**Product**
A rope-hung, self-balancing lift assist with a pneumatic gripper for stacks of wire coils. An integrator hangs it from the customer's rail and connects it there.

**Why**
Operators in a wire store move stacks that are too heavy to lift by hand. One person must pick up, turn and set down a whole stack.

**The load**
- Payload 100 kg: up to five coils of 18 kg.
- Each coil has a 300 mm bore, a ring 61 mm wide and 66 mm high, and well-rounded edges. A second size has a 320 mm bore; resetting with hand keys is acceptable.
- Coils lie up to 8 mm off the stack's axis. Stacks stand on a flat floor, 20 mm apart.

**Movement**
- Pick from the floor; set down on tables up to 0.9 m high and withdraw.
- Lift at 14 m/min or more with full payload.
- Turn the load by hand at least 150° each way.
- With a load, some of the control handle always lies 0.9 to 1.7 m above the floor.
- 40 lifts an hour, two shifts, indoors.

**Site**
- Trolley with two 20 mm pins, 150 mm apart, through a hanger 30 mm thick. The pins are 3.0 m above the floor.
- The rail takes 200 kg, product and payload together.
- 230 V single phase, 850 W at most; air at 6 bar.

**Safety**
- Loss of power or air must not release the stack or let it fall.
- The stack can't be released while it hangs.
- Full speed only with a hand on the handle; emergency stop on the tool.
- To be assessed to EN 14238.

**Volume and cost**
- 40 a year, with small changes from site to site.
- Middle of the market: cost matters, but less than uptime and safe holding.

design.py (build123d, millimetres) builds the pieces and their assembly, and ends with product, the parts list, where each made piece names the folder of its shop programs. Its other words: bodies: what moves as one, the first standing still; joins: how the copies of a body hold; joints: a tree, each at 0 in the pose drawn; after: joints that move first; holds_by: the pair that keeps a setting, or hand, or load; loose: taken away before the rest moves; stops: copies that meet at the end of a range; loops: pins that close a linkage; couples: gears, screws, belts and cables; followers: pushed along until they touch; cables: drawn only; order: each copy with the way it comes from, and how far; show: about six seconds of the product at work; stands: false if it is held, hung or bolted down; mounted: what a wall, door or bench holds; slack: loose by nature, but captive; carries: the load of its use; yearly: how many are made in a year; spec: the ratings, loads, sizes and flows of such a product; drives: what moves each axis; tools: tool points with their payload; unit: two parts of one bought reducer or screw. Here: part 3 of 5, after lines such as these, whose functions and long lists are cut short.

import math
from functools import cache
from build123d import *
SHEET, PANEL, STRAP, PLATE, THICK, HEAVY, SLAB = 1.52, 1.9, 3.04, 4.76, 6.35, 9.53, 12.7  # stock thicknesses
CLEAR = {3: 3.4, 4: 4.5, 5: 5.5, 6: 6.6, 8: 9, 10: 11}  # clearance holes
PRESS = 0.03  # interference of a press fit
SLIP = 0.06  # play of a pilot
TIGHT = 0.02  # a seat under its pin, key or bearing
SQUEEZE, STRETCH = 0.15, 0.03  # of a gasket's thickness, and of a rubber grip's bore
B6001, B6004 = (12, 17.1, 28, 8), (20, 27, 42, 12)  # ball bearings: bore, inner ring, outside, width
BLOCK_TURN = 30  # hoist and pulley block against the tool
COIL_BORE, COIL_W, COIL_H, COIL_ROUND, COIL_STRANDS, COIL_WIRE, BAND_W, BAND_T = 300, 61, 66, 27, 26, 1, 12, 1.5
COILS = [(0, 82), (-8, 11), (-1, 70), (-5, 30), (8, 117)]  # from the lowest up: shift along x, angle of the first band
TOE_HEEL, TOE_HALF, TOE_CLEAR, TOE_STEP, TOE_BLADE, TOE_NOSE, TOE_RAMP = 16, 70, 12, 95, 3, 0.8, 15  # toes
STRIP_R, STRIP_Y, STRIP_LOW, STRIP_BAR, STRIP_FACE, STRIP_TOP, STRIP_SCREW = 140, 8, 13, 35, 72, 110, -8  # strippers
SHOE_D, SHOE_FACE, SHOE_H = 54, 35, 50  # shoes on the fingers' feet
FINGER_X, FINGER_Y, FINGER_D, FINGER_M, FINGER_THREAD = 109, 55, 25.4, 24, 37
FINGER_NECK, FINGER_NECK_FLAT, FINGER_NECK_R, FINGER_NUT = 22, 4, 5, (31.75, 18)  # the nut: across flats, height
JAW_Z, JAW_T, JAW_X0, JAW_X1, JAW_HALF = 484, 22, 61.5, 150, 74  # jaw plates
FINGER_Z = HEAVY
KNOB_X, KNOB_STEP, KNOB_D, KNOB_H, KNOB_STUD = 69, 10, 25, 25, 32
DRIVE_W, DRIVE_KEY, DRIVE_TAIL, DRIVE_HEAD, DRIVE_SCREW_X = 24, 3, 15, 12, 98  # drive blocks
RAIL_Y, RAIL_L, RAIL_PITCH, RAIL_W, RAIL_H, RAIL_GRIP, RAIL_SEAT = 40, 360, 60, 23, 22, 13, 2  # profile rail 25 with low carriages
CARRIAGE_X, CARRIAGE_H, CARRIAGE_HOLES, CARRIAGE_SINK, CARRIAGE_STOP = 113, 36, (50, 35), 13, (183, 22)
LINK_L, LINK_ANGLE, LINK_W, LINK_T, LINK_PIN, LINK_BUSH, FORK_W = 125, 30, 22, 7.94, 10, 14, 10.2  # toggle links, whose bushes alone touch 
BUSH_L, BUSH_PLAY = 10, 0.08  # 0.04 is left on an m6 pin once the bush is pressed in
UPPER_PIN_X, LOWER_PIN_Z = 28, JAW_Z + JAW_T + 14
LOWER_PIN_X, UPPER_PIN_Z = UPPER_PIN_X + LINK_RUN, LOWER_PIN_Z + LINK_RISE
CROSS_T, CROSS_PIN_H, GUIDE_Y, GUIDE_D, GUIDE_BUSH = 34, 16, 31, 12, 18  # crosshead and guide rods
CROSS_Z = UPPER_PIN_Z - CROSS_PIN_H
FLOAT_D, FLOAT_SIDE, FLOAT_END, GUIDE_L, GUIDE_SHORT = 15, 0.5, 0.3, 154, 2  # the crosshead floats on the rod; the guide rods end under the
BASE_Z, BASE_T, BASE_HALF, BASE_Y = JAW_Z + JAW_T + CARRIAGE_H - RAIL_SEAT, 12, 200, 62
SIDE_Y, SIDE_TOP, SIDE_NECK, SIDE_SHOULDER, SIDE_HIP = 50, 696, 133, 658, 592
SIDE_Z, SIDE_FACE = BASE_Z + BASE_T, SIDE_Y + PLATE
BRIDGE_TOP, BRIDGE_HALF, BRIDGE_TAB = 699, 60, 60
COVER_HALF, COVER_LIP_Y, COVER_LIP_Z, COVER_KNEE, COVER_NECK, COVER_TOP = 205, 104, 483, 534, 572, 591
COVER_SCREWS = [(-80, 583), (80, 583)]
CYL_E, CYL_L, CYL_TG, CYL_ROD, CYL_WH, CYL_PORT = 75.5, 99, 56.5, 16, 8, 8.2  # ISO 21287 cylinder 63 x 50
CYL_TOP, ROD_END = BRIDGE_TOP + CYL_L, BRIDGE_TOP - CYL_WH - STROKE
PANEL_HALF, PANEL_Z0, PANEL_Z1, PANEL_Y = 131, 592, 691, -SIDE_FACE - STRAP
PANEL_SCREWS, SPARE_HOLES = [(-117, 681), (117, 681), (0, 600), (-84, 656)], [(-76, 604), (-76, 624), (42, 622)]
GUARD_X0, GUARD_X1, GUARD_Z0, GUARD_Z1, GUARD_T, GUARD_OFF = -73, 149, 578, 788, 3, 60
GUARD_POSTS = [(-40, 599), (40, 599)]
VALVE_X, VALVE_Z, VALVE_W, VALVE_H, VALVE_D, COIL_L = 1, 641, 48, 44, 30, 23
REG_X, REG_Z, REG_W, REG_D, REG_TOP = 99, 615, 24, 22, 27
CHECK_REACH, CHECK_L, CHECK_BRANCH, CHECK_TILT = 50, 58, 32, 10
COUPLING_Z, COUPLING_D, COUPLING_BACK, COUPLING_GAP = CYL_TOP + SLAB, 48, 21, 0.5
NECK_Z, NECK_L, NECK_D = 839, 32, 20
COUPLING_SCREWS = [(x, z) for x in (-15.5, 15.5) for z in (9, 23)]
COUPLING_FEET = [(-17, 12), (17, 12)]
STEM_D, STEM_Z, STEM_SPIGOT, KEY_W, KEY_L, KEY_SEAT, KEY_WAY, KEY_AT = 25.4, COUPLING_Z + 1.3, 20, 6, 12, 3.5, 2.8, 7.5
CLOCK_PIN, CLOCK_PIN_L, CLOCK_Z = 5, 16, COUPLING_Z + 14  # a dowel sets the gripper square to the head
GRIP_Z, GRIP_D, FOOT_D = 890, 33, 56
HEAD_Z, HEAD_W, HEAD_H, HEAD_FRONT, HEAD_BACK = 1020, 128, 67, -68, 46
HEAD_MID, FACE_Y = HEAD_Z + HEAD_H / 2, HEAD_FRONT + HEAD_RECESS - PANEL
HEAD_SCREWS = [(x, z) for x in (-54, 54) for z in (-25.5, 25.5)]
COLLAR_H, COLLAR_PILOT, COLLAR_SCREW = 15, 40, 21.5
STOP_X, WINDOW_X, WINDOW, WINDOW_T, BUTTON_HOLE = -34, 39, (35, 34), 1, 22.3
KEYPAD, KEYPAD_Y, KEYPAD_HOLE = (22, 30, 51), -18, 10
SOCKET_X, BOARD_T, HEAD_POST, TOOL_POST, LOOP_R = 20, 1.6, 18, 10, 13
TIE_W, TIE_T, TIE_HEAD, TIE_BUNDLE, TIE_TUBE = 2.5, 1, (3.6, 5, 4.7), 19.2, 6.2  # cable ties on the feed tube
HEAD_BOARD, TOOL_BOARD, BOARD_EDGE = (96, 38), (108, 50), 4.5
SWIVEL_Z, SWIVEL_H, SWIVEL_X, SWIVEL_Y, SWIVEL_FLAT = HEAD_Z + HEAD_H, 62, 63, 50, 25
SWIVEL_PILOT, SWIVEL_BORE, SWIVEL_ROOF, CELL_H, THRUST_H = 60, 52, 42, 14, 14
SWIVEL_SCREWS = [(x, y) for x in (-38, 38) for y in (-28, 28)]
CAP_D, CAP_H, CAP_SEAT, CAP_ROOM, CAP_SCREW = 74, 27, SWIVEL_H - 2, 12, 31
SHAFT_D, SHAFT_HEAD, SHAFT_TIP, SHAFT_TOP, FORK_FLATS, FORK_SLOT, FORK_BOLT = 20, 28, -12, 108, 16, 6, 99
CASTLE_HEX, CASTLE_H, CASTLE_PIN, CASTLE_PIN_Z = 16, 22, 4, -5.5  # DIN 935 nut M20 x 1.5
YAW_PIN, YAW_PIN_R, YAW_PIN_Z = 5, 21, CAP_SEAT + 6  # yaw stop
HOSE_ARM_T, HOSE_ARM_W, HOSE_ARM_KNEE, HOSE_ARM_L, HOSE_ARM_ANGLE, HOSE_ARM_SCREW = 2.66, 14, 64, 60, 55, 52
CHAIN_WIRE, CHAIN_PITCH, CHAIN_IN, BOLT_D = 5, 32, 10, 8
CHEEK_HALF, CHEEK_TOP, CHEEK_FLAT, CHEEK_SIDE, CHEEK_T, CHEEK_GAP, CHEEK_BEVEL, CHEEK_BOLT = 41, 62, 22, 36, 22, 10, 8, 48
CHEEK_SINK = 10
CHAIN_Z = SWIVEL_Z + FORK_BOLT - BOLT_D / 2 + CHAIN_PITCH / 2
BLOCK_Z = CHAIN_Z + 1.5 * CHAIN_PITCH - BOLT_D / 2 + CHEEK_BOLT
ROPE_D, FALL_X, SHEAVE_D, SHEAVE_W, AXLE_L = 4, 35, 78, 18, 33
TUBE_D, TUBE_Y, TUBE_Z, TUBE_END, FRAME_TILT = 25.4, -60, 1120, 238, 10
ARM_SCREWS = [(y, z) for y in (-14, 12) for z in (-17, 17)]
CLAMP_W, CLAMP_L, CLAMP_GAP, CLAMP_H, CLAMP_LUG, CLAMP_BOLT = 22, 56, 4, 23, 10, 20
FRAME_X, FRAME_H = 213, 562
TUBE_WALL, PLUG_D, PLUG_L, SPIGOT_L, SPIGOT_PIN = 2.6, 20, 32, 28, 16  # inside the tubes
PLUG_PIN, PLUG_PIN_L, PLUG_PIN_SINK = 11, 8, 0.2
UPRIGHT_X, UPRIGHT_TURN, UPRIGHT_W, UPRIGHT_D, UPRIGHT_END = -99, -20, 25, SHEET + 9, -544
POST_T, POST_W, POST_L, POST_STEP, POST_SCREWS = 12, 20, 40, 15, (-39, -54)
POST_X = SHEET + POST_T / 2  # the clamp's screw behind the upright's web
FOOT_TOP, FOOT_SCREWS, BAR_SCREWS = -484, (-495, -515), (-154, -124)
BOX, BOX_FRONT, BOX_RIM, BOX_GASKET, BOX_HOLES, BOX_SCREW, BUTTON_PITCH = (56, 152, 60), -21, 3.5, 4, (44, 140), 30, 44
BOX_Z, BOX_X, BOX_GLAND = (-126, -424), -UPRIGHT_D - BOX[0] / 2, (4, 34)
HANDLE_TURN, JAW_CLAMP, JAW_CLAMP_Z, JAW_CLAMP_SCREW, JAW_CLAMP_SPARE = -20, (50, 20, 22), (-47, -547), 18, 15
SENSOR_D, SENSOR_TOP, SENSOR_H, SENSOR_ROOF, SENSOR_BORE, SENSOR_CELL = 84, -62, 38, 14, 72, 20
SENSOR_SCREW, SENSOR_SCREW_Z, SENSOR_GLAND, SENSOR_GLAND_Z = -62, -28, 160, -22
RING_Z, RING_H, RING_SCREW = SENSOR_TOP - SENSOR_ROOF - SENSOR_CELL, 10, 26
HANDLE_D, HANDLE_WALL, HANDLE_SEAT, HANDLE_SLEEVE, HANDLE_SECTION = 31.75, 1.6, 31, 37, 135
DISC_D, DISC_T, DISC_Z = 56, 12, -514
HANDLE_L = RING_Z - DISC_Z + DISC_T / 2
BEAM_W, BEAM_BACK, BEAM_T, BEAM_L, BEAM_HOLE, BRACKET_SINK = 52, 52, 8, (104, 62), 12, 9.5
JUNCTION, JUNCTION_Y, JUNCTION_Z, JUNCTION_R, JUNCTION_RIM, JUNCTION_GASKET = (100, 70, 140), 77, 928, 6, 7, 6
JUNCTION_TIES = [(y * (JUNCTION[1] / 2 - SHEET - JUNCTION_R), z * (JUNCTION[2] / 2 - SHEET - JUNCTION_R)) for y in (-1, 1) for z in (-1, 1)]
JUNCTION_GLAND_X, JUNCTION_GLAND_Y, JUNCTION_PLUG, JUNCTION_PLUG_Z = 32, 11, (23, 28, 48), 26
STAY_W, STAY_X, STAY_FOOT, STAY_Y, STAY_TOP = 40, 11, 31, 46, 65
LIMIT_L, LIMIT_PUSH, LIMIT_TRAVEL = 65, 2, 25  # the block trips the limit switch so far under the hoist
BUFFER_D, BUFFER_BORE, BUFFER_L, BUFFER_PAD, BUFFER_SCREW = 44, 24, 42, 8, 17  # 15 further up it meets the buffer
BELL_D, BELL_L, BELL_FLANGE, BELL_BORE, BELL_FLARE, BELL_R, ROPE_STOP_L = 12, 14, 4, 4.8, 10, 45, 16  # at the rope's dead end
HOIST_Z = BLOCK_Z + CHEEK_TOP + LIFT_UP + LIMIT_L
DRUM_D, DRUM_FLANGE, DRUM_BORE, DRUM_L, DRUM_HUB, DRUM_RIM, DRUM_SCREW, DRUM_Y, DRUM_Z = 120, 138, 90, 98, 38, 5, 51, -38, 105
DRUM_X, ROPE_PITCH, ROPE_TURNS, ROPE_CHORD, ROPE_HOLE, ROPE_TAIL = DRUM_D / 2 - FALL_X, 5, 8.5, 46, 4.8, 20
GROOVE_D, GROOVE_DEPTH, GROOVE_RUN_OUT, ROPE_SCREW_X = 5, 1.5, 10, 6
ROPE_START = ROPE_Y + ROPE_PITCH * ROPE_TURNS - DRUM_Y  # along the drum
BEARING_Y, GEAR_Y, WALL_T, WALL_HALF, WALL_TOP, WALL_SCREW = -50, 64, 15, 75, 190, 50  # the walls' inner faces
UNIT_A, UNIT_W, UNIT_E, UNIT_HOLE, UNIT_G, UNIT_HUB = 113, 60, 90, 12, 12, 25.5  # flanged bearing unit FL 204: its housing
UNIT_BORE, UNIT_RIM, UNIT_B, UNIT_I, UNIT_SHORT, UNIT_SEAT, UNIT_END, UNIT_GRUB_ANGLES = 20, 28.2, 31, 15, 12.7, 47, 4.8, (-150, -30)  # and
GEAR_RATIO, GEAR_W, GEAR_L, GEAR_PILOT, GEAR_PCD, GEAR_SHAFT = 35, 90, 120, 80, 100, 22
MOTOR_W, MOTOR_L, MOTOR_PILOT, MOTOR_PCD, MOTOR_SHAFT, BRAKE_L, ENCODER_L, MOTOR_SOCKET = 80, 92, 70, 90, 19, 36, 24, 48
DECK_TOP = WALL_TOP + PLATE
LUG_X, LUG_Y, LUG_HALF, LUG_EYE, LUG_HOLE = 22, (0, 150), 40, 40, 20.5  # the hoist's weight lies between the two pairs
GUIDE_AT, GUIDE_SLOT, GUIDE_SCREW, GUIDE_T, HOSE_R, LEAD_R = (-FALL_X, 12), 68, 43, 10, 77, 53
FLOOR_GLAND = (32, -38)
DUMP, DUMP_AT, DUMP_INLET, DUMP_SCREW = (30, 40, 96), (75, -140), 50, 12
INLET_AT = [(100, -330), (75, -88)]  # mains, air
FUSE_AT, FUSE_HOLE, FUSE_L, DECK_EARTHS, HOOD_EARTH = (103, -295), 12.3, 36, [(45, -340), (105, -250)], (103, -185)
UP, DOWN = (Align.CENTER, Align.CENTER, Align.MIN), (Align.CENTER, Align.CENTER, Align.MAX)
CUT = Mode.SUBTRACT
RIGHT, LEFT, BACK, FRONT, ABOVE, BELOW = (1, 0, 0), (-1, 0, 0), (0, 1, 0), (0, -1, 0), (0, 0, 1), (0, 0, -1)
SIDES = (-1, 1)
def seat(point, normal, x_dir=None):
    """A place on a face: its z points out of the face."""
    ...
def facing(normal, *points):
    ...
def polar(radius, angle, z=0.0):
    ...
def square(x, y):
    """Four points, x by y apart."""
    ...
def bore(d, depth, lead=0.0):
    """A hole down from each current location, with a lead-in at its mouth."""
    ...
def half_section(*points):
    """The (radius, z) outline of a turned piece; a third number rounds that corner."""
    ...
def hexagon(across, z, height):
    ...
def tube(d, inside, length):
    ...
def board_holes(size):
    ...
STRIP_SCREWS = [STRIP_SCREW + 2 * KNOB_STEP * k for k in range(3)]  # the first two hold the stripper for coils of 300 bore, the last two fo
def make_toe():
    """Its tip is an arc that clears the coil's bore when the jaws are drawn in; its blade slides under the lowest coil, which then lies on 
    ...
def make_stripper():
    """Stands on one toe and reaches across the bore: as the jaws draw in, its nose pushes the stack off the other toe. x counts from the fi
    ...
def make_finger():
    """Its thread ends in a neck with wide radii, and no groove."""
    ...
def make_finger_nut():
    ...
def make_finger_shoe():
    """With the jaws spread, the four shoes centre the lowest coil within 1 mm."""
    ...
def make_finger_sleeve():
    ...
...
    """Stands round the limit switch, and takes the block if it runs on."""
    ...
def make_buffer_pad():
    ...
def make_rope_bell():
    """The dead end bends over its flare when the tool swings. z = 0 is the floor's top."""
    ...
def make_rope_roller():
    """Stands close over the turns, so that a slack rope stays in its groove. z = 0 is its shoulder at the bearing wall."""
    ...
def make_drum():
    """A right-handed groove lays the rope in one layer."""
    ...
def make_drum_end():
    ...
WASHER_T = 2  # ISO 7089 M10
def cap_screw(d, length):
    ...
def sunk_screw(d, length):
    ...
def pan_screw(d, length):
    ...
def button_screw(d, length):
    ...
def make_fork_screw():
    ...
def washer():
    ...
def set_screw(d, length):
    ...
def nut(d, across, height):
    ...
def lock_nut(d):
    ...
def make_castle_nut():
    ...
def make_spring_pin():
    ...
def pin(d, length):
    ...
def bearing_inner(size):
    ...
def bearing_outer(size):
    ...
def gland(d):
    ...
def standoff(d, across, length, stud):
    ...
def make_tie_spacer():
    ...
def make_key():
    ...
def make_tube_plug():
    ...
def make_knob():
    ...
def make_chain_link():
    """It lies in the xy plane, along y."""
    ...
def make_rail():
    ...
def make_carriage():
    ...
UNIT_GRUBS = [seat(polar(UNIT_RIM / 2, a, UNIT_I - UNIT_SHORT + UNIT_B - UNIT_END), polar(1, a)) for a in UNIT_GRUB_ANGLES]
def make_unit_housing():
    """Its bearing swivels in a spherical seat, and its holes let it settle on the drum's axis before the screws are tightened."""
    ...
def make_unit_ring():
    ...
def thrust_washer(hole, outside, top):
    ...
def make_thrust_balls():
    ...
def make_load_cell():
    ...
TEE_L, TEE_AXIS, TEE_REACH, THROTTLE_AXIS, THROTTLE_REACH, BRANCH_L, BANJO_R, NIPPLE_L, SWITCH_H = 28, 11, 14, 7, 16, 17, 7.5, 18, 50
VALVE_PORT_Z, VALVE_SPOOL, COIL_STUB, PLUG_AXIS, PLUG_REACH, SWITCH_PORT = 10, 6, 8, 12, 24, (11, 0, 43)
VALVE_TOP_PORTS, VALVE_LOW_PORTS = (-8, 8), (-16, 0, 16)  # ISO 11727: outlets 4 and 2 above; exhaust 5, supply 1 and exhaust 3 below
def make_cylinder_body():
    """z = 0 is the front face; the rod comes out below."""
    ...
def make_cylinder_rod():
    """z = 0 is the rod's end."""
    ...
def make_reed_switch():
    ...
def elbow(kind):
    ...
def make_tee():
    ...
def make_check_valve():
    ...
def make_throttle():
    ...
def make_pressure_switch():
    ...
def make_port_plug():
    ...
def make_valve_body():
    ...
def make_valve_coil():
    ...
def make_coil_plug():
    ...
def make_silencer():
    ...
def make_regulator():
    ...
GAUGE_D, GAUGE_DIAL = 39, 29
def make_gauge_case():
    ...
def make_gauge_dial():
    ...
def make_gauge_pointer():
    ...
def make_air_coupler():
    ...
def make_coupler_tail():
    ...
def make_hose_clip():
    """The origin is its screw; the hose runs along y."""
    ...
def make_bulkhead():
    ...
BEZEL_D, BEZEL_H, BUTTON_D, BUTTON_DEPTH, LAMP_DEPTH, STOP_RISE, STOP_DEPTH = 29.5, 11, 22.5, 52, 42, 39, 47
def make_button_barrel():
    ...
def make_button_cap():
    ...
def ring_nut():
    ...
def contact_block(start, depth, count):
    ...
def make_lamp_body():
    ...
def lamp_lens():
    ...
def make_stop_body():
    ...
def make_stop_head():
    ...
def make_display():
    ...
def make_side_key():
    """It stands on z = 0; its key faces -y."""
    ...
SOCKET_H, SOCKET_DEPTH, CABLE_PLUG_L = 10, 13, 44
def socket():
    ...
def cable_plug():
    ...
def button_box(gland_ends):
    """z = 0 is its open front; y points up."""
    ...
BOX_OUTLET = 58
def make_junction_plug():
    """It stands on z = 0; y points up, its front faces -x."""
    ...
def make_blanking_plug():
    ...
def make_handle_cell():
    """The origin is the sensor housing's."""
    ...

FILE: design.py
def make_handle_sleeve():
    r, hole = HANDLE_SLEEVE / 2, HANDLE_D / 2 * (1 - STRETCH)
    with BuildPart() as sleeve:
        revolve(half_section((hole, 0), (r + 1, 0, 0.6), (r + 1, 1.5), (r, 2.5), (r, HANDLE_SECTION - 2.5), (r + 1, HANDLE_SECTION - 1.5), (r + 1, HANDLE_SECTION, 0.6),
                             (hole, HANDLE_SECTION)), Axis.Z)  # a bead at each end
    return sleeve.part


def make_stem_grip():
    """A fixed hand-hold: the load cell feels a push on it and floats the tool, and the long handle gives the fingertip command."""
    length = HEAD_Z - COLLAR_H - GRIP_Z
    with BuildPart() as grip:
        add(tube(GRIP_D, STEM_D * (1 - STRETCH), length))
        lozenges = [Rot(0, 0, 45 * k + 22.5 * (row % 2)) * seat((GRIP_D / 2, 0, 28 + 7 * row), RIGHT, ABOVE) * Rot(0, 0, 45) for row in range(12) for k in range(8)]
        with Locations(*lozenges):
            Box(6.5, 6.5, 2, mode=CUT)
    return grip.part


BEAM_HEAD = (32, 22, 16)


def make_beam_sensor():
    """The origin is between its screws, on the bracket's inner face."""
    with BuildPart() as sensor:
        Box(*BEAM_HEAD, align=(Align.CENTER, Align.MAX, Align.CENTER))
        with facing(ABOVE, (-6, -14, BEAM_HEAD[2] / 2), (6, -14, BEAM_HEAD[2] / 2)):
            bore(8, 1)  # lenses
        with facing(BACK, (-BEAM_HOLE, 0, 0), (BEAM_HOLE, 0, 0)):
            bore(4, 9)
    return sensor.part


def make_reflector():
    with BuildPart() as holder:
        with Locations((0, 0, -4)):
            Box(BEAM_W + 14, BEAM_HEAD[1], 14, align=(Align.CENTER, Align.MAX, Align.MIN))
        with Locations((0, 0, 4)):
            Box(BEAM_W + 8, 2 * BEAM_HEAD[1], 8, align=UP, mode=CUT)
        with facing(BACK, (-BEAM_HOLE, 0, 0), (BEAM_HOLE, 0, 0)):
            bore(4, 9)
    return holder.part


# ---------------------------------------------------------------- hoist units
GEAR_HUB = GEAR_Y + WALL_T - DRUM_Y - DRUM_L  # from the gearbox's face to the drum


def make_gear_housing():
    """z = 0 is its output face; the motor lies toward -z."""
    with BuildPart() as housing:
        for z, length in ((0, 30), (24 - GEAR_L, 24)):
            with BuildSketch(Plane.XY.offset(z)):
                RectangleRounded(GEAR_W, GEAR_W, 8)
            extrude(amount=-length)
        Cylinder(GEAR_W / 2 - 2, GEAR_L, align=DOWN)
        with Locations((0, 0, 6)):
            Cylinder((GEAR_PILOT - SLIP) / 2, 6, align=DOWN)
            bore(30.2, GEAR_L + 0.05)
            bore(26, GEAR_L + 6)
        with Locations(*GEAR_SCREWS):
            bore(6, 14)
        with facing(BELOW, (0, 0, -GEAR_L)):
            bore(MOTOR_PILOT, 3.5)
            with Locations(*MOTOR_SCREWS):
                bore(5, 12)
    return housing.part


def make_gear_output():
    tip = GEAR_HUB + DRUM_HUB - 1
    with BuildPart() as shaft:
        revolve(half_section((0, -49.8), (6.1, -49.8), (6.1, -60), (15, -60), (15, GEAR_HUB), (GEAR_SHAFT / 2 - 0.01, GEAR_HUB), (GEAR_SHAFT / 2 - 0.01, tip - 1), (GEAR_SHAFT / 2 - 1, tip), (0, tip)), Axis.Z)
        with BuildSketch(Plane.YZ):
            with Locations((0, GEAR_HUB + DRUM_HUB / 2)):
                SlotOverall(28, KEY_W - 0.02, rotation=90)
        extrude(amount=GEAR_SHAFT / 2 + 2.5)  # its key
        with Locations((0, 0, tip)):
            bore(8, 19)
    return shaft.part


def make_gear_input():
    hole = MOTOR_SHAFT / 2 + 0.01
    with BuildPart() as sun:
        revolve(half_section((0, -50), (6, -50), (6, -60.2), (15, -60.2), (15, 6 - GEAR_L), (hole, 6 - GEAR_L), (hole, 36 - GEAR_L), (0, 36 - GEAR_L)), Axis.Z)
        with Locations((0, 0, 36 - GEAR_L)):
            Box(hole + KEY_WAY, KEY_W, 32, align=(Align.MIN, Align.CENTER, Align.MAX), mode=CUT)  # keyway
    return sun.part


def motor_can(z, length):
    with BuildSketch(Plane.XY.offset(z)) as section:
        Rectangle(MOTOR_W, MOTOR_W)
        with Locations(*square(MOTOR_W, MOTOR_W)):
            RectangleRounded(30, 30, 6, mode=CUT)  # room for the screws
    extrude(section.sketch, amount=-length)


def motor_socket(z):
    with facing(LEFT, (-MOTOR_SOCKET, 0, z)):
        Cylinder(7, 24, align=DOWN)
        bore(8, 8)


def make_motor_stator():
    with BuildPart() as stator:
        with BuildSketch():
            RectangleRounded(MOTOR_W, MOTOR_W, 6)
        extrude(amount=-8)
        motor_can(0, MOTOR_L)
        with Locations((0, 0, 3)):
            Cylinder((MOTOR_PILOT - SLIP) / 2, 3, align=DOWN)
            bore(MOTOR_SHAFT + 0.1, MOTOR_L + 3)
        with Locations((0, 0, -18)):
            bore(43, MOTOR_L - 30)
        with Locations(*MOTOR_SCREWS):
            bore(CLEAR[5], 8)
        motor_socket(-MOTOR_L / 2)
    return stator.part


def make_motor_rotor():
    r, end = MOTOR_SHAFT / 2, -MOTOR_L - BRAKE_L - 8
    with BuildPart() as rotor:
        revolve(half_section((0, 35), (r - 1, 35), (r, 34), (r, -19), (21, -19), (21, 13 - MOTOR_L), (r, 13 - MOTOR_L), (r, end), (0, end)), Axis.Z)
        with BuildSketch(Plane.YZ):
            with Locations((0, 20)):
                SlotOverall(25, KEY_W - 0.02, rotation=90)
        extrude(amount=r + 2.5)  # its key
    return rotor.part


def make_motor_brake():
    with BuildPart() as brake:
        motor_can(0, BRAKE_L)
        bore(MOTOR_SHAFT + 0.1, BRAKE_L)
        motor_socket(-BRAKE_L / 2)
    return brake.part


def make_motor_encoder():
    with BuildPart() as encoder:
        Cylinder(31, ENCODER_L, align=DOWN)
        fillet(encoder.edges().group_by(Axis.Z)[0], 4)
        bore(MOTOR_SHAFT + 0.1, 9)
        motor_socket(-ENCODER_L / 2)
    return encoder.part


def control_unit(size):
    """It hangs from z = 0; its terminals face +y."""
    with BuildPart() as unit:
        Box(*size, align=DOWN)
        with Locations(*[(0, s * (size[1] / 2 - 12), 0) for s in SIDES]):
            bore(4, 8)
        with Locations((0, size[1] / 2, -size[2] / 2)):
            Box(12, 8, size[2] - 24, mode=CUT)
    return unit.part


def make_limit_switch():
    with BuildPart() as switch:
        revolve(half_section((0, -14), (6, -14), (6, 0), (9, 0), (9, 40), (4.05, 40), (4.05, 8), (0, 8)), Axis.Z)
        hexagon(19, 0, 6)
    return switch.part


def make_limit_plunger():
    with BuildPart() as plunger:
        revolve(half_section((0, 8 + LIMIT_TRAVEL), (4, 8 + LIMIT_TRAVEL), (4, LIMIT_L + LIMIT_PUSH, 1), (0, LIMIT_L + LIMIT_PUSH)), Axis.Z)
    return plunger.part


def make_fuse_holder():
    with BuildPart() as holder:
        revolve(half_section((0, -FUSE_L), (5, -FUSE_L), (5, -12), (6, -12), (6, 0), (7.5, 0), (7.5, 6, 1), (0, 6)), Axis.Z)
        with Locations((0, 0, 6)):
            Box(9, 1.2, 1.5, align=DOWN, mode=CUT)  # a coin turns the fuse out
    return holder.part


EARTH_T, EARTH_REACH, EARTH_TUBE = 1.6, 14, 4.2


def make_earth_lug():
    with BuildPart() as lug:
        with BuildSketch():
            Circle(4)
            Rectangle(8, 3, align=(Align.MIN, Align.CENTER))
            Circle(2.15, mode=CUT)
        extrude(amount=EARTH_T)
        with facing(RIGHT, (EARTH_REACH, 0, EARTH_TUBE / 2)):
            Cylinder(EARTH_TUBE / 2, 8, align=DOWN)
            bore(2.6, 7)
    return lug.part


def make_rope_stop():
    return tube(14, ROPE_D, ROPE_STOP_L)


# ---------------------------------------------------------------- the load
def coil_section(grow):
    with BuildSketch() as section:
        with Locations(((COIL_BORE + COIL_W) / 2, COIL_H / 2)):
            RectangleRounded(COIL_W + 2 * grow, COIL_H + 2 * grow, COIL_ROUND + grow)
    return section.sketch


@cache
def make_cable_tie(bundle):
    with BuildPart() as tie:
        with Locations((0, 0, -TIE_W / 2)):
            add(tube(bundle + 2 * TIE_T, bundle, TIE_W))
        with Locations((bundle / 2, 0, 0)):
            Box(*TIE_HEAD, align=(Align.MIN, Align.CENTER, Align.CENTER))
    return tie.part


def make_coil_band():
    with BuildPart() as band:
        extrude(Plane.XZ * (coil_section(0) - coil_section(-BAND_T)), amount=BAND_W / 2, both=True)
    return band.part


def make_coil():
    """The outer layer of wires shows as ridges."""
    valleys, crests = coil_section(-COIL_WIRE).wire(), coil_section(0).wire()
    points = [valleys @ (k / COIL_STRANDS) for k in range(COIL_STRANDS)]
    with BuildPart() as coil:
        with BuildSketch(Plane.XZ):
            with BuildLine():
                for a, b in zip(points, points[1:] + points[:1]):
                    ThreePointArc(a, crests.closest_points((a + b) / 2)[0], b)
            make_face()
        revolve(axis=Axis.Z)
        for angle in (0, 120, 240):
            extrude(Rot(0, 0, angle) * (Plane.XZ * (coil_section(3) - coil_section(-BAND_T))), amount=BAND_W / 2, both=True, mode=CUT)  # the bands draw the wires in
    return coil.part


# ================================================================ places
HOIST = Pos(0, 0, HOIST_Z) * Rot(0, 0, BLOCK_TURN)
DRUM = HOIST * seat((DRUM_X, DRUM_Y, DRUM_Z), BACK, RIGHT)
GEAR = HOIST * seat((DRUM_X, GEAR_Y + WALL_T, DRUM_Z), FRONT, RIGHT)
UNIT = HOIST * seat((DRUM_X, BEARING_Y - WALL_T, DRUM_Z), FRONT, RIGHT)

ROLLERS = [HOIST * seat((DRUM_X + x, BEARING_Y + 0.5, DRUM_Z + z), BACK, RIGHT) for x, z in ROLLER_AT]
MOTOR = GEAR * Pos(0, 0, -GEAR_L)
BLOCK = Pos(0, 0, BLOCK_Z) * Rot(0, 0, BLOCK_TURN) * seat((0, 0, 0), FRONT, RIGHT)
SWIVEL = Pos(0, 0, SWIVEL_Z)
SHAFT = SWIVEL * Rot(0, 0, BLOCK_TURN)
CLIP = SWIVEL * Pos(0, 0, SWIVEL_H) * HOSE_ARM * Rot(0, 180, 0)
FACE = seat((0, FACE_Y, HEAD_MID), FRONT, RIGHT)  # the face's front
REAR = seat((0, HEAD_BACK, HEAD_MID), BACK, LEFT)  # the back plate's inside
HEAD_PCB = REAR * Rot(0, 180, 0) * Pos(0, 0, HEAD_POST)
SIDE_KEYS = [seat((s * HEAD_W / 2, KEYPAD_Y, HEAD_MID), (s, 0, 0), (0, 0, -s)) for s in SIDES]
HANDS = [Rot(0, 0, 0), Rot(0, 0, 180)]  # the right jaw, and the left
FRAME = Pos(0, TUBE_Y, TUBE_Z) * Rot(-FRAME_TILT, 0, 0)
CLAMPS = [FRAME * Pos(x, 0, 0) for x in (-FRAME_X, UPRIGHT_X, FRAME_X)]
UPRIGHT = CLAMPS[1] * Rot(0, 0, UPRIGHT_TURN) * Pos(POST_X, 0, 0)
BOXES = [UPRIGHT * seat((BOX_X, BOX_FRONT, z), FRONT, RIGHT) for z in BOX_Z]
BOX_FACES = [box * Pos(0, 0, BOX_GASKET * (1 - SQUEEZE) + PANEL) for box in BOXES]
DEVICES = [face * Pos(0, k * BUTTON_PITCH, 0) for face in BOX_FACES for k in (1, 0, -1)]
LAMPS, BUTTONS = [DEVICES[k] for k in (0, 2, 3)], [DEVICES[k] for k in (1, 4, 5)]
BOX_GLANDS = [BOXES[0] * seat((BOX_GLAND[0], -BOX[1] / 2, -BOX_GLAND[1]), FRONT), BOXES[0] * seat((BOX_GLAND[0], BOX_OUTLET, -BOX[2]), BELOW),
              BOXES[1] * seat((BOX_GLAND[0], BOX[1] / 2, -BOX_GLAND[1]), BACK)]
SENSOR = CLAMPS[2] * Pos(0, 0, SENSOR_TOP)
SENSOR_OUT = SENSOR * seat(polar(SENSOR_D / 2, SENSOR_GLAND, SENSOR_GLAND_Z), polar(1, SENSOR_GLAND))
GRIPS = [CLAMPS[2] * Pos(0, 0, z) * Rot(0, 0, HANDLE_TURN) for z in JAW_CLAMP_Z]
BRACKETS = [GRIPS[0] * Rot(0, 180, 0), GRIPS[1]]
BEAM = [bracket * Pos(0, BEAM_BACK - BEAM_T, length - JAW_CLAMP[2] / 2 - 7) for bracket, length in zip(BRACKETS, BEAM_L)]
JBOX = Pos(0, JUNCTION_Y, JUNCTION_Z)
JBOX_ENDS = [JBOX * seat((s * (JUNCTION[0] / 2 - SQUEEZE * JUNCTION_GASKET), 0, 0), (s, 0, 0), BACK) for s in SIDES]
LIDS = [end * Pos(0, 0, JUNCTION_GASKET) for end in JBOX_ENDS]
TOOL_PCB = LIDS[1] * Rot(0, 180, 0) * Rot(0, 0, 90) * Pos(0, 0, TOOL_POST)
JBOX_PLUGS = [LIDS[0] * Pos(PLUG_Y, s * JUNCTION_PLUG_Z, STRAP) for s in SIDES]  # the upper, the lower
PLUG_MOUTHS = [plug * seat((-JUNCTION_PLUG[1] / 2, 0, JUNCTION_PLUG[0] / 2), LEFT) for plug in JBOX_PLUGS]
JBOX_GLANDS = [JBOX * seat((JUNCTION_GLAND_X, -JUNCTION[1] / 2, 0), FRONT), *[JBOX * hand * seat(JUNCTION_FLOOR_GLAND, BELOW) for hand in HANDS]]
SOCKETS = [REAR * Pos(s * SOCKET_X, 0, PLATE) for s in SIDES]  # the right, the left


def on_panel(x, z, out=0.0):
    return seat((x, PANEL_Y - out, z), FRONT, RIGHT)


VALVE, REGULATOR = on_panel(VALVE_X, VALVE_Z), on_panel(REG_X, REG_Z)
VALVE_COILS = [VALVE * seat((s * VALVE_W / 2, VALVE_SPOOL, VALVE_D / 2 + 3.5), (s, 0, 0), FRONT) for s in SIDES]
COIL_PLUGS = [coil * Pos(0, 0, COIL_L + COIL_STUB - 6) for coil in VALVE_COILS]
OUTLETS = [VALVE * seat((x, VALVE_H / 2, VALVE_PORT_Z), BACK, (x, 0, 0)) for x in VALVE_TOP_PORTS]  # to the cap end, to the rod end
EXHAUSTS = [VALVE * seat((x, -VALVE_H / 2, VALVE_PORT_Z), FRONT) for x in VALVE_LOW_PORTS[::2]]
FEEDS = [VALVE * seat((VALVE_LOW_PORTS[1], -VALVE_H / 2, VALVE_PORT_Z), FRONT, ABOVE),
         *[REGULATOR * seat((s * REG_W / 2, 0, REG_D / 2), (s, 0, 0), BACK) for s in SIDES]]  # valve inlet, regulator outlet and inlet
CHECKS = [seat((0, -CYL_E / 2, z), FRONT, RIGHT) * Rot(0, 0, -tilt) for z, tilt in ((CYL_TOP - CYL_PORT, 0), (BRIDGE_TOP + CYL_PORT, CHECK_TILT))]
PILOTS = [check * seat((CHECK_L, 0, CHECK_REACH), RIGHT, FRONT) for check in CHECKS]
THROTTLES = [check * seat((CHECK_BRANCH, -BRANCH_L, CHECK_REACH), FRONT, LEFT) for check in CHECKS]
TEES = [throttle * seat((THROTTLE_REACH, 0, THROTTLE_AXIS), RIGHT, side) for throttle, side in zip(THROTTLES, (ABOVE, (0, -1, -1)))]
TEST_PORTS = [check * seat((-BANJO_R, 0, CHECK_REACH), LEFT, side) for check, side in zip(CHECKS, (FRONT, BACK))]
SWITCHES = [REGULATOR * seat((0, REG_TOP, REG_D / 2 + 2), BACK, LEFT), TEST_PORTS[1] * Pos(0, 0, NIPPLE_L)]  # the supply; the grip, on a blind nipple and piped to the cap end
SWITCH_PORTS = [switch * seat(SWITCH_PORT, RIGHT) for switch in SWITCHES]
REEDS = [Pos(3.5 - CYL_E / 2, -15, BRIDGE_TOP + z) for z in (30, CYL_L - 30)]
COUPLER = Pos(13, -92, 1010)
LINKS = [hand * Pos(UPPER_PIN_X, 0, UPPER_PIN_Z) * Rot(0, LINK_ANGLE, 0) * seat((0, LINK_T / 2, 0), FRONT, RIGHT) for hand in HANDS]
FINGERS = [hand * Pos(FINGER_X, s * FINGER_Y, FINGER_Z) for hand in HANDS for s in SIDES]
TOES = [hand * Pos(FINGER_X, 0, 0) for hand in HANDS]
RAILS = [seat((0, s * RAIL_Y, BASE_Z + RAIL_SEAT), BELOW, RIGHT) for s in SIDES]
CARRIAGES = [hand * rail * Pos(CARRIAGE_X, 0, 0) for hand in HANDS for rail in RAILS]
COIL_PLACES = [Pos(x, 0, TOE_BLADE + k * COIL_H) * Rot(0, 0, angle) for k, (x, angle) in enumerate(COILS)]
FLOOR_PORTS = [HOIST * seat((x, y, 0), BELOW) for x, y in ((HOSE_R, 0), FLOOR_GLAND, (0, 0))]  # air, spiral cable, limit switch
INLETS = [HOIST * Pos(*point, DECK_TOP) for point in INLET_AT]
DUMP_VALVE = HOIST * Pos(*DUMP_AT, WALL_TOP)
FUSE = HOIST * Pos(*FUSE_AT, DECK_TOP)
EARTHS = [*[HOIST * seat((*point, WALL_TOP), BELOW, toward) for point, toward in zip(DECK_EARTHS, (RIGHT, BACK))], HOIST * seat((*HOOD_EARTH, SHEET), ABOVE, BACK)]  # on bare metal
CONTROLS = [HOIST * Pos(*point, WALL_TOP) * HANDS[1] for point in CONTROLS_AT]
FLIP = Rot(180, 0, 0)
FOOT_PINS = [seat((0, s * (TUBE_D / 2 - PLUG_PIN_L - PLUG_PIN_SINK), PLUG_PIN - FRAME_H), (0, s, 0)) for s in SIDES]
BUNDLE_TIE = seat((67, 7, 987), (-1, 0.3, 0.3), (0.3, 1, 0))
TUBE_TIES = [seat((28, -23, 890), (0.2, -0.2, -1), (1, 1, 0)), seat((30, -52, 805), (-0.1, -0.2, -1), (1, 0, -0.1))]


def copies(piece, places):
    return [place * piece for place in places]


def spread(places, points, z=0.0, then=Location()):
    """A place at each (x, y) point, at height z, in each of the places."""
    return [place * Pos(x, y, z) * then for place in places for x, y in points]


if __name__ == "__main__":
    assembly = Compound(children=[
        # fingers, jaws and linkage
        *copies(make_toe(), TOES),  # Toe
        *copies(sunk_screw(10, 30), [f * Pos(0, 0, -HEAVY) * FLIP for f in FINGERS]),  # Toe screw
        *copies(make_stripper(), [toe * seat((0, STRIP_Y + HEAVY / 2, 0), FRONT, RIGHT) for toe in TOES]),  # Stripper
        *copies(sunk_screw(5, 20), spread(TOES, [(x, STRIP_Y) for x in STRIP_SCREWS[:2]], 0, FLIP)),  # Stripper screw
        *copies(make_finger(), FINGERS),  # Finger
        *copies(make_finger_sleeve(), [f * Pos(0, 0, SHOE_H) for f in FINGERS]),  # Finger sleeve
        *copies(make_finger_shoe(), FINGERS),  # Finger shoe
        *copies(make_finger_nut(), [f * Pos(0, 0, JAW_Z - FINGER_Z - FINGER_NUT[1]) for f in FINGERS]),  # Finger nut
        *copies(make_jaw(), [hand * Pos(0, 0, JAW_Z) for hand in HANDS]),  # Jaw
        *copies(make_knob(), [hand * Pos(KNOB_X, 0, JAW_Z) * FLIP for hand in HANDS]),  # Knob
        *copies(make_rail(), RAILS),  # Rail
        *copies(make_carriage(), CARRIAGES),  # Carriage
        *copies(cap_screw(6, 25), spread(RAILS, [(x, 0) for x in RAIL_XS], RAIL_GRIP)),  # Rail screw
        *copies(cap_screw(6, 16), spread(CARRIAGES, square(*CARRIAGE_HOLES), CARRIAGE_H + JAW_T - CARRIAGE_SINK)),  # Carriage screw
        *copies(cap_screw(6, 10), [Pos(x, y, BASE_Z) * FLIP for x, y in RAIL_STOPS]),  # Stop screw
        *copies(make_drive_block(), [hand * Pos(LOWER_PIN_X, 0, LOWER_PIN_Z) for hand in HANDS]),  # Drive block
        *copies(washer(), spread(HANDS, [(DRIVE_SCREW_X, 0)], JAW_Z, FLIP)),  # Drive washer
        *copies(cap_screw(10, 35), spread(HANDS, [(DRIVE_SCREW_X, 0)], JAW_Z - WASHER_T, FLIP)),  # Drive screw
        *copies(make_link(), LINKS),  # Link
        *copies(make_link_bush(), spread(LINKS, [(0, 0), (LINK_L, 0)], (LINK_T - BUSH_L) / 2)),  # Link bush
        *copies(pin(LINK_PIN, DRIVE_W), spread(LINKS, [(0, 0), (LINK_L, 0)], (LINK_T - DRIVE_W) / 2)),  # Link pin
        Pos(0, 0, CROSS_Z) * make_crosshead(),  # Crosshead-1
        *copies(tube(GUIDE_BUSH + PRESS, GUIDE_D + 0.06, 25), [Pos(0, s * GUIDE_Y, CROSS_Z + CROSS_T - 25) for s in SIDES]),  # Guide bush
        *copies(pin(GUIDE_D, GUIDE_L), [Pos(0, s * GUIDE_Y, BRIDGE_TOP - GUIDE_SHORT - GUIDE_L) for s in SIDES]),  # Guide rod
        Pos(0, 0, CROSS_Z + CROSS_T) * make_rod_extension(),  # Rod extension-1
        Pos(0, 0, CROSS_Z - FLOAT_END) * FLIP * washer(),  # Rod washer-1
        Pos(0, 0, CROSS_Z - FLOAT_END - WASHER_T) * FLIP * cap_screw(10, 90),  # Rod screw-1
        # chassis
        Pos(0, 0, BASE_Z) * make_base_plate(),  # Base plate-1
        seat((0, -SIDE_Y, SIDE_Z), FRONT, RIGHT) * make_front_side(),  # Front side-1
        seat((0, SIDE_Y, SIDE_Z), BACK, LEFT) * make_rear_side(),  # Rear side-1
        Pos(0, 0, BRIDGE_TOP - SLAB) * make_bridge(),  # Bridge-1
        *copies(make_cover(), [hand * Pos(0, -SIDE_FACE, COVER_LIP_Z) for hand in HANDS]),  # Cover
        *copies(button_screw(5, 8), [hand * seat((x, -SIDE_FACE - PANEL, z), FRONT) for hand in HANDS for x, z in COVER_SCREWS]),  # Cover screw
        *copies(make_end_cover(), HANDS),  # End cover
        *copies(button_screw(4, 8), [hand * seat(point, RIGHT) for hand in HANDS for point in END_SCREWS]),  # End cover screw
        Pos(0, 0, BRIDGE_TOP) * make_cylinder_body(),  # Cylinder-1
        Pos(0, 0, ROD_END) * make_cylinder_rod(),  # Piston rod-1
        *copies(cap_screw(8, 25), [Pos(x, y, BRIDGE_TOP - SLAB) * FLIP for x, y in square(CYL_TG, CYL_TG)]),  # Cylinder screw
        *copies(make_reed_switch(), REEDS),  # Reed switch
        # pneumatic panel
        on_panel(0, PANEL_Z0, -STRAP) * make_valve_plate(),  # Valve plate-1
        *copies(button_screw(5, 8), [on_panel(x, z) for x, z in PANEL_SCREWS]),  # Panel screw
        *copies(standoff(5, 8, GUARD_OFF, 8), [on_panel(x, z) for x, z in GUARD_POSTS]),  # Guard post
        on_panel(0, GUARD_Z0, GUARD_OFF) * make_guard(),  # Guard-1
        *copies(button_screw(5, 12), [on_panel(x, z, GUARD_OFF + GUARD_T) for x, z in GUARD_POSTS]),  # Guard screw
        VALVE * make_valve_body(),  # Valve-1
        *copies(make_valve_coil(), VALVE_COILS),  # Valve coil
        *copies(make_coil_plug(), COIL_PLUGS),  # Coil plug
        *copies(cap_screw(4, 40), [on_panel(x, z, VALVE_D) for x, z in VALVE_SCREWS]),  # Valve screw
        EXHAUSTS[0] * make_silencer(),  # Silencer-1
        EXHAUSTS[1] * make_silencer(),  # Red silencer-1
        *copies(elbow("G1/8-4"), OUTLETS),  # Outlet elbow
        *copies(elbow("G1/8-6"), FEEDS),  # Feed elbow
        REGULATOR * make_regulator(),  # Regulator-1
        *copies(cap_screw(4, 30), [on_panel(x, z, REG_D) for x, z in REG_SCREWS]),  # Regulator screw
        REGULATOR * Pos(0, 0, REG_D) * make_gauge_case(),  # Gauge-1
        REGULATOR * Pos(0, 0, REG_D + GAUGE_DIAL) * make_gauge_dial(),  # Gauge dial-1
        REGULATOR * Pos(0, 0, REG_D + GAUGE_DIAL + 0.5) * Rot(0, 0, 22) * make_gauge_pointer(),  # Gauge pointer-1
        *copies(make_check_valve(), CHECKS),  # Check valve
        *copies(elbow("M5-4"), [*PILOTS, TEST_PORTS[0]]),  # Pilot elbow
        *copies(make_throttle(), THROTTLES),  # Throttle
        *copies(make_tee(), TEES),  # Tee
        SWITCH_PORTS[0] * make_port_plug(),  # Port plug-1
        TEST_PORTS[1] * standoff(5, 8, NIPPLE_L, 4),  # Nipple-1
        *copies(make_pressure_switch(), SWITCHES),  # Pressure switch
        COUPLER * make_air_coupler(),  # Air coupler-1
        BUNDLE_TIE * make_cable_tie(TIE_BUNDLE),  # Bundle tie-1
        *copies(make_cable_tie(TIE_TUBE), TUBE_TIES),  # Tube tie
        COUPLER * make_coupler_tail(),  # Coupler tail-1
        # coupling, stem and head
        Pos(0, 0, CYL_TOP) * make_tool_flange(),  # Tool flange-1
        *copies(cap_screw(8, 25), [Pos(x, y, COUPLING_Z) for x, y in square(CYL_TG, CYL_TG)]),  # Flange screw
        Pos(0, 0, COUPLING_Z) * make_coupling_body(),  # Coupling body-1
        *copies(sunk_screw(8, 25), [Pos(x, y, CYL_TOP) * FLIP for x, y in COUPLING_FEET]),  # Coupling foot screw
        seat((0, COUPLING_BACK, CLOCK_Z), FRONT) * pin(CLOCK_PIN, CLOCK_PIN_L),  # Clocking pin-1
        Pos(0, 0, NECK_Z) * make_coupling_cap(),  # Coupling cap-1
        *copies(cap_screw(6, 25), [seat((x, -11, NECK_Z + z), FRONT) for x, z in COUPLING_SCREWS]),  # Coupling screw
        Pos(0, 0, STEM_Z) * make_stem(),  # Stem-1
        seat((STEM_SPIGOT / 2 - KEY_SEAT, 0, STEM_Z + STEM_SHOULDER + KEY_AT), RIGHT, ABOVE) * make_key(),  # Stem key-1
        Pos(0, 0, NECK_Z + NECK_L) * make_grip_foot(),  # Grip foot-1
        Pos(0, 0, GRIP_Z) * make_stem_grip(),  # Stem grip-1
        Pos(0, 0, HEAD_Z) * make_stem_collar(),  # Stem collar-1
        Pos(0, 0, STEM_Z + STEM_SEAT) * make_castle_nut(),  # Stem nut-1
        seat((15, 0, STEM_Z + STEM_PIN_Z), RIGHT) * make_spring_pin(),  # Stem nut pin-1
        *copies(cap_screw(5, 16), [Pos(x, y, HEAD_Z - 4) * FLIP for x, y in square(2 * COLLAR_SCREW, 2 * COLLAR_SCREW)]),  # Collar screw
        Pos(0, 0, HEAD_MID) * make_head(),  # Head-1
        FACE * Pos(0, 0, -PANEL) * make_head_face(),  # Head face-1
        *copies(pan_screw(4, 10), spread([FACE], HEAD_SCREWS)),  # Face screw
        FACE * Pos(WINDOW_X, 0, 0) * make_window(),  # Window-1
        FACE * Pos(WINDOW_X, 0, -PANEL) * make_display(),  # Display-1
        FACE * Pos(STOP_X, 0, 0) * make_stop_body(),  # Stop body-1
        FACE * Pos(STOP_X, 0, 0) * make_stop_head(),  # Stop head-1
        FACE * Pos(STOP_X, 0, -PANEL) * FLIP * ring_nut(),  # Stop nut-1
        FACE * Pos(STOP_X, 0, 0) * contact_block(9, STOP_DEPTH, 2),  # Stop contacts-1
        REAR * make_head_back(),  # Head back-1
        *copies(pan_screw(4, 12), spread([REAR], HEAD_SCREWS, PLATE)),  # Back screw
        *copies(socket(), SOCKETS),  # Socket
        *copies(cable_plug(), [s * Pos(0, 0, SOCKET_H) for s in SOCKETS]),  # Cable plug
        HEAD_PCB * make_head_board(),  # Head board-1
        *copies(standoff(3, 5.5, HEAD_POST, 4), spread([HEAD_PCB], board_holes(HEAD_BOARD), -HEAD_POST)),  # Head post
        *copies(standoff(3, 5.5, TOOL_POST, 3), spread([TOOL_PCB], board_holes(TOOL_BOARD), -TOOL_POST)),  # Tool post
        *copies(pan_screw(3, 6), spread([HEAD_PCB], board_holes(HEAD_BOARD), BOARD_T) + spread([TOOL_PCB], board_holes(TOOL_BOARD), BOARD_T)),  # Board screw
        *copies(make_side_key(), SIDE_KEYS),  # Side key
        *copies(cap_screw(4, 20), spread(SIDE_KEYS, [(-KEYPAD_HOLE, 0), (KEYPAD_HOLE, 0)], KEYPAD[0] - 8)),  # Side key screw
        *copies(pan_screw(3, 6), [key * seat((s * 20, -KEYPAD[1] / 2, KEYPAD[0] / 2), FRONT) for key in SIDE_KEYS for s in SIDES]),  # Side key lid screw
        # swivel
        SWIVEL * make_swivel_housing(),  # Swivel housing-1
        *copies(cap_screw(6, 60), spread([SWIVEL], SWIVEL_SCREWS, SWIVEL_H - 12)),  # Swivel screw
        SHAFT * make_swivel_shaft(),  # Swivel shaft-1
        SWIVEL * Pos(0, 0, CAP_SEAT - B6004[3]) * bearing_outer(B6004),  # Swivel bearing outer-1
        SWIVEL * Pos(0, 0, CAP_SEAT - B6004[3]) * bearing_inner(B6004),  # Swivel bearing inner-1
        SWIVEL * Pos(0, 0, SWIVEL_ROOF - CELL_H) * make_load_cell(),  # Load cell-1
        SWIVEL * Pos(0, 0, THRUST_Z) * thrust_washer(22, 40, 1),  # Thrust housing washer-1
        SWIVEL * Pos(0, 0, THRUST_Z) * make_thrust_balls(),  # Thrust balls-1
        SWIVEL * Pos(0, 0, THRUST_Z) * thrust_washer(SHAFT_D, 39.8, 0),  # Thrust shaft washer-1
        SHAFT * Pos(0, 0, THRUST_Z) * FLIP * make_castle_nut(),  # Swivel nut-1
        SHAFT * seat((15, 0, CASTLE_PIN_Z), RIGHT) * make_spring_pin(),  # Swivel nut pin-1
        SHAFT * seat((0, SHAFT_HEAD / 2 - 10, YAW_PIN_Z), BACK) * pin(YAW_PIN, 20),  # Yaw pin-1
        SWIVEL * Pos(polar(YAW_PIN_R, BLOCK_TURN - 90, CAP_SEAT + 1)) * pin(YAW_PIN, 20),  # Yaw pin-2
        SWIVEL * Pos(0, 0, CAP_SEAT) * make_swivel_cap(),  # Swivel cap-1
        *copies(cap_screw(4, 20), spread([SWIVEL], CAP_SCREWS, CAP_SEAT + 12)),  # Cap screw
        SWIVEL * Pos(0, 0, SWIVEL_H) * make_hose_arm(),  # Hose arm-1
        *copies(pan_screw(4, 10), spread([SWIVEL], [(-HOSE_ARM_SCREW, 0), (HOSE_ARM_SCREW, 0)], SWIVEL_H + HOSE_ARM_T)),  # Hose arm screw
        CLIP * make_hose_clip(),  # Hose clip-1
        CLIP * Pos(0, 0, 1.2) * pan_screw(4, 10),  # Clip screw-1
        CLIP * Pos(0, 0, -HOSE_ARM_T) * FLIP * lock_nut(4),  # Clip nut-1
        SHAFT * seat((FORK_FLATS / 2, 0, FORK_BOLT), LEFT) * make_fork_screw(),  # Fork bolt-1
        SHAFT * seat((FORK_FLATS / 2, 0, FORK_BOLT), RIGHT) * lock_nut(6),  # Fork nut-1
        Rot(0, 0, BLOCK_TURN) * seat((0, 0, CHAIN_Z), RIGHT, BACK) * make_chain_link(),  # Lower link-1
        BLOCK * Pos(0, CHAIN_Z + CHAIN_PITCH - BLOCK_Z, 0) * make_chain_link(),  # Upper link-1
        # pulley block
        BLOCK * make_front_cheek(),  # Front cheek-1
        BLOCK * Rot(0, 180, 0) * make_rear_cheek(),  # Rear cheek-1
        *copies(cap_screw(8, 45), spread([BLOCK], [(0, -CHEEK_BOLT), (0, CHEEK_BOLT)], CHEEK_T - CHEEK_SINK)),  # Block bolt
        *copies(lock_nut(8), spread([BLOCK], [(0, -CHEEK_BOLT), (0, CHEEK_BOLT)], -CHEEK_T, FLIP)),  # Block nut
        BLOCK * make_sheave(),  # Sheave-1
        BLOCK * make_sheave_axle(),  # Sheave axle-1
        *copies(bearing_outer(B6001), [BLOCK * turn * Pos(0, 0, SHEAVE_W / 2 - B6001[3]) for turn in (Location(), FLIP)]),  # Sheave bearing outer
        *copies(bearing_inner(B6001), [BLOCK * turn * Pos(0, 0, SHEAVE_W / 2 - B6001[3]) for turn in (Location(), FLIP)]),  # Sheave bearing inner
        # handle frame
        *copies(make_arm_flange(), [seat((x, 0, TUBE_Z), RIGHT, BACK) for x in (-SWIVEL_X - THICK, SWIVEL_X)]),  # Arm flange
        *copies(make_arm_tube(), [seat((s * (SWIVEL_X + THICK), TUBE_Y, TUBE_Z), (s, 0, 0)) for s in SIDES]),  # Arm tube
        *copies(make_tube_plug(), [seat((s * (TUBE_END - 2), TUBE_Y, TUBE_Z), (s, 0, 0)) for s in SIDES]),  # Tube plug
        *copies(cap_screw(6, 16), [seat((s * (SWIVEL_X + THICK), y, TUBE_Z + z), (s, 0, 0)) for s in SIDES for y, z in ARM_SCREWS]),  # Arm screw
        *copies(make_clamp_half(), CLAMPS),  # Clamp half
        CLAMPS[1] * FLIP * make_upright_saddle(),  # Upright saddle-1
        *copies(make_tube_saddle(), [clamp * FLIP for clamp in CLAMPS[::2]]),  # Tube saddle
        *copies(cap_screw(5, 30), spread(CLAMPS, [(0, -CLAMP_BOLT), (0, CLAMP_BOLT)], CLAMP_LUG)),  # Clamp bolt
        *copies(lock_nut(5), spread(CLAMPS, [(0, -CLAMP_BOLT), (0, CLAMP_BOLT)], -CLAMP_LUG, FLIP * Rot(0, 0, 90))),  # Clamp nut
        CLAMPS[1] * Pos(0, 0, 4 - CLAMP_H) * cap_screw(6, 10),  # Saddle screw-1
        *copies(make_frame_tube(), [clamp * Pos(0, 0, -FRAME_H) for clamp in CLAMPS[::2]]),  # Frame tube
        *copies(make_frame_plug(), [clamp * Pos(0, 0, -FRAME_H) for clamp in CLAMPS[::2]]),  # Frame plug
        *copies(pin(4, PLUG_PIN_L), [clamp * place for clamp in CLAMPS[::2] for place in FOOT_PINS]),  # Plug pin
        *copies(pin(4, 24), [clamp * seat((-12, 0, -CLAMP_H - SPIGOT_PIN), RIGHT) for clamp in CLAMPS[::2]]),  # Saddle pin
        UPRIGHT * make_upright(),  # Upright-1
        UPRIGHT * Pos(-POST_X, 0, -CLAMP_H) * make_upright_post(),  # Upright post-1
        UPRIGHT * Pos(0, 0, -FRAME_H) * make_upright_foot(),  # Upright foot-1
        *copies(pan_screw(5, 10), [UPRIGHT * seat((0, 0, z), RIGHT) for z in POST_SCREWS + FOOT_SCREWS]),  # Upright screw
        FRAME * Pos(sum(BAR_SCREWS) / 2, 0, PLATE - FRAME_H) * make_nut_plate(),  # Nut plate-1
        FRAME * Pos(0, 0, -FRAME_H - PLATE) * make_lower_bar(),  # Lower bar-1
        *copies(cap_screw(6, 16), spread([FRAME], [(x, 0) for x in (-FRAME_X, *BAR_SCREWS, FRAME_X)], -FRAME_H - PLATE, FLIP)),  # Bar screw
        # button boxes
        BOXES[0] * button_box([-1]),  # Upper box-1
        BOXES[1] * button_box([1]),  # Lower box-1

        *copies(tube(10, 5.3, UPRIGHT_D - SHEET), [UPRIGHT * seat((-UPRIGHT_D, 0, z + s * BOX_SCREW), RIGHT) for z in BOX_Z for s in SIDES]),  # Box spacer
        *copies(pan_screw(5, 16), [UPRIGHT * seat((0, 0, z + s * BOX_SCREW), RIGHT) for z in BOX_Z for s in SIDES]),  # Box screw
        *copies(make_box_gasket(), [box * Pos(0, 0, -SQUEEZE * BOX_GASKET) for box in BOXES]),  # Box gasket
        *copies(make_box_face(), [face * Pos(0, 0, -PANEL) for face in BOX_FACES]),  # Box face
        *copies(pan_screw(4, 16), spread(BOX_FACES, square(*BOX_HOLES))),  # Box face screw
        *copies(gland(16), BOX_GLANDS),  # Box gland
        *copies(make_lamp_body(), LAMPS),  # Lamp
        LAMPS[0] * lamp_lens(),  # White lens-1
        LAMPS[1] * lamp_lens(),  # Green lens-1
        LAMPS[2] * lamp_lens(),  # Red lens-1
        *copies(ring_nut(), [lamp * Pos(0, 0, -PANEL) * FLIP for lamp in LAMPS]),  # Lamp nut
        *copies(make_button_barrel(), BUTTONS),  # Button barrel
        *copies(make_button_cap(), BUTTONS),  # Button cap
        *copies(ring_nut(), [button * Pos(0, 0, -PANEL) * FLIP for button in BUTTONS]),  # Button nut
        *copies(contact_block(14, BUTTON_DEPTH, 1), BUTTONS),  # Button contacts
        # sensing handle
        SENSOR * make_sensor_housing(),  # Sensor housing-1
        SENSOR * make_handle_cell(),  # Handle cell-1
        *copies(pan_screw(4, 12), [SENSOR * seat(polar(SENSOR_D / 2, a, SENSOR_SCREW_Z), polar(1, a)) for a in (SENSOR_SCREW, SENSOR_SCREW + 180)]),  # Cell screw
        SENSOR * seat((TUBE_D / 2 + 12, 0, -SENSOR_ROOF / 2), RIGHT) * set_screw(6, 12),  # Housing set screw-1
        SENSOR_OUT * gland(12),  # Sensor gland-1
        CLAMPS[2] * Pos(0, 0, RING_Z) * make_handle_ring(),  # Handle ring-1
        *copies(cap_screw(4, 12), [CLAMPS[2] * Pos(polar(RING_SCREW, a, RING_Z - RING_H + 4.5)) * FLIP for a in (90, 210, 330)]),  # Ring screw
        CLAMPS[2] * Pos(0, 0, RING_Z - HANDLE_L) * make_handle_tube(),  # Handle tube-1
        *copies(make_handle_sleeve(), [CLAMPS[2] * Pos(0, 0, RING_Z - RING_H - k * HANDLE_SECTION) for k in (1, 2, 3)]),  # Handle sleeve
        CLAMPS[2] * Pos(0, 0, DISC_Z) * make_handle_disc(),  # Handle disc-1
        *copies(make_handle_clamp_front(), GRIPS),  # Handle clamp front
        *copies(make_handle_clamp_back(), [grip * HANDS[1] for grip in GRIPS]),  # Handle clamp back
        *copies(cap_screw(6, 25), [grip * seat((s * JAW_CLAMP_SCREW, 6 - BEAM_FRONT, 0), FRONT) for grip in GRIPS for s in SIDES]),  # Handle clamp screw
        GRIPS[1] * Pos(JAW_CLAMP_SCREW, JAW_CLAMP_SPARE, -JAW_CLAMP[2] / 2) * FLIP * cap_screw(5, 6),  # Handle clamp foot screw-1
        BRACKETS[0] * make_sensor_bracket(),  # Sensor bracket-1
        BRACKETS[1] * make_reflector_bracket(),  # Reflector bracket-1
        *copies(cap_screw(6, 30), [grip * seat((s * JAW_CLAMP_SCREW, BEAM_BACK - BRACKET_SINK, 0), BACK) for grip in GRIPS for s in SIDES]),  # Bracket screw
        BEAM[0] * make_beam_sensor(),  # Beam sensor-1
        BEAM[1] * make_reflector(),  # Reflector-1
        *copies(cap_screw(4, 16), [end * seat((s * BEAM_HOLE, BEAM_T, 0), BACK) for end in BEAM for s in SIDES]),  # Beam screw
        # junction box
        Pos(0, 0, COUPLING_Z) * make_junction_stay(),  # Junction stay-1
        *copies(cap_screw(5, 12), [Pos(s * STAY_X, STAY_FOOT, COUPLING_Z + PLATE) for s in SIDES]),  # Stay screw
        *copies(cap_screw(5, 12), [Pos(s * STAY_X, STAY_TOP, JUNCTION_Z - JUNCTION[2] / 2 - PLATE) * FLIP for s in SIDES]),  # Junction bolt
        Pos(0, STAY_TOP, JUNCTION_Z - JUNCTION[2] / 2 + SHEET) * make_stay_plate(),  # Stay plate-1
        JBOX * make_junction_front(),  # Junction front-1
        JBOX * HANDS[1] * make_junction_rear(),  # Junction rear-1
        *copies(make_tie_spacer(), spread([JBOX * seat((-JUNCTION[0] / 2, 0, 0), RIGHT, BACK)], JUNCTION_TIES)),  # Tie spacer
        *copies(make_junction_gasket(), JBOX_ENDS),  # Junction gasket
        LIDS[0] * make_plug_lid(),  # Plug lid-1
        LIDS[1] * make_board_lid(),  # Board lid-1
        *copies(pan_screw(4, 20), spread(LIDS, JUNCTION_TIES, STRAP)),  # Lid screw
        TOOL_PCB * make_tool_board(),  # Tool board-1
        *copies(make_junction_plug(), JBOX_PLUGS),  # Junction plug
        *copies(pan_screw(3, 10), spread([LIDS[0]], [(PLUG_Y + x, y) for x, y in PLUG_HOLES], 0, FLIP)),  # Plug screw
        *copies(pan_screw(3, 6), [plug * seat((-JUNCTION_PLUG[1] / 2, s * 20, 12), LEFT) for plug, s in zip(JBOX_PLUGS, (1, -1))]),  # Plug lock screw
        PLUG_MOUTHS[1] * make_blanking_plug(),  # Blanking plug-1
        *copies(gland(16), [*JBOX_GLANDS, PLUG_MOUTHS[0]]),  # Junction gland
        *copies(nut(16, 19, 5), [place * Pos(0, 0, -SHEET) * FLIP for place in JBOX_GLANDS]),  # Gland nut
        # hoist
        HOIST * make_hoist_deck(),  # Hoist deck-1
        *copies(make_hoist_lug(), [HOIST * seat((s * LUG_X - HEAVY / 2, y, DECK_TOP), RIGHT, BACK) for y in LUG_Y for s in SIDES]),  # Hoist lug
        GEAR * Pos(0, 0, WALL_T) * make_gear_wall(),  # Gear wall-1
        HOIST * seat((DRUM_X, BEARING_Y, DRUM_Z), BACK, LEFT) * make_bearing_wall(),  # Bearing wall-1
        *copies(cap_screw(8, 25), spread([HOIST], WALL_SCREWS, DECK_TOP) + spread([HOIST], WALL_SCREWS, 0, FLIP)),  # Wall screw
        HOIST * make_hoist_floor(),  # Hoist floor-1
        HOIST * Pos(*GUIDE_AT, -GUIDE_T) * make_rope_guide(),  # Rope guide-1
        *copies(cap_screw(5, 16), spread([HOIST], GUIDE_SCREWS, -GUIDE_T, FLIP)),  # Guide screw
        HOIST * Pos(FALL_X, 0, THICK) * make_rope_bell(),  # Rope bell-1
        HOIST * Pos(FALL_X, 0, THICK + BELL_FLANGE) * make_rope_stop(),  # Rope stop-1
        *copies(make_rope_roller(), ROLLERS),  # Rope roller
        HOIST * FLIP * make_buffer_tube(),  # Buffer tube-1
        HOIST * FLIP * Pos(0, 0, BUFFER_L) * make_buffer_pad(),  # Buffer pad-1
        *copies(cap_screw(5, 16), spread([HOIST], BUFFER_SCREWS, THICK)),  # Buffer screw
        *copies(make_bulkhead(), [FLOOR_PORTS[0], INLETS[1]]),  # Bulkhead
        *copies(gland(16), [FLOOR_PORTS[1], INLETS[0]]),  # Hoist gland
        FLOOR_PORTS[2] * make_limit_switch(),  # Limit switch-1
        FLOOR_PORTS[2] * make_limit_plunger(),  # Limit plunger-1
        DRUM * make_drum(),  # Drum-1
        DRUM * make_drum_end(),  # Drum end-1
        *copies(button_screw(5, 16), spread([DRUM], DRUM_SCREWS, -DRUM_RIM, FLIP)),  # Drum screw
        *copies(set_screw(6, 8), [DRUM * seat((s * ROPE_SCREW_X, ROPE_CHORD + ROPE_D / 2 + 8, ROPE_START), BACK) for s in SIDES]),  # Rope screw
        DRUM * Pos(0, 0, DRUM_L - DRUM_HUB) * FLIP * make_end_washer(),  # End washer-1
        DRUM * Pos(0, 0, DRUM_L - DRUM_HUB - 4) * FLIP * cap_screw(8, 20),  # Hub screw-1
        UNIT * make_unit_housing(),  # Drum bearing outer-1
        UNIT * make_unit_ring(),  # Drum bearing inner-1
        *copies(set_screw(6, 6), [UNIT * place * Pos(0, 0, 6 - (UNIT_RIM - UNIT_BORE + TIGHT) / 2) for place in UNIT_GRUBS]),  # Bearing set screw
        *copies(washer(), spread([UNIT], [(s * UNIT_E / 2, 0) for s in SIDES], UNIT_G)),  # Bearing washer
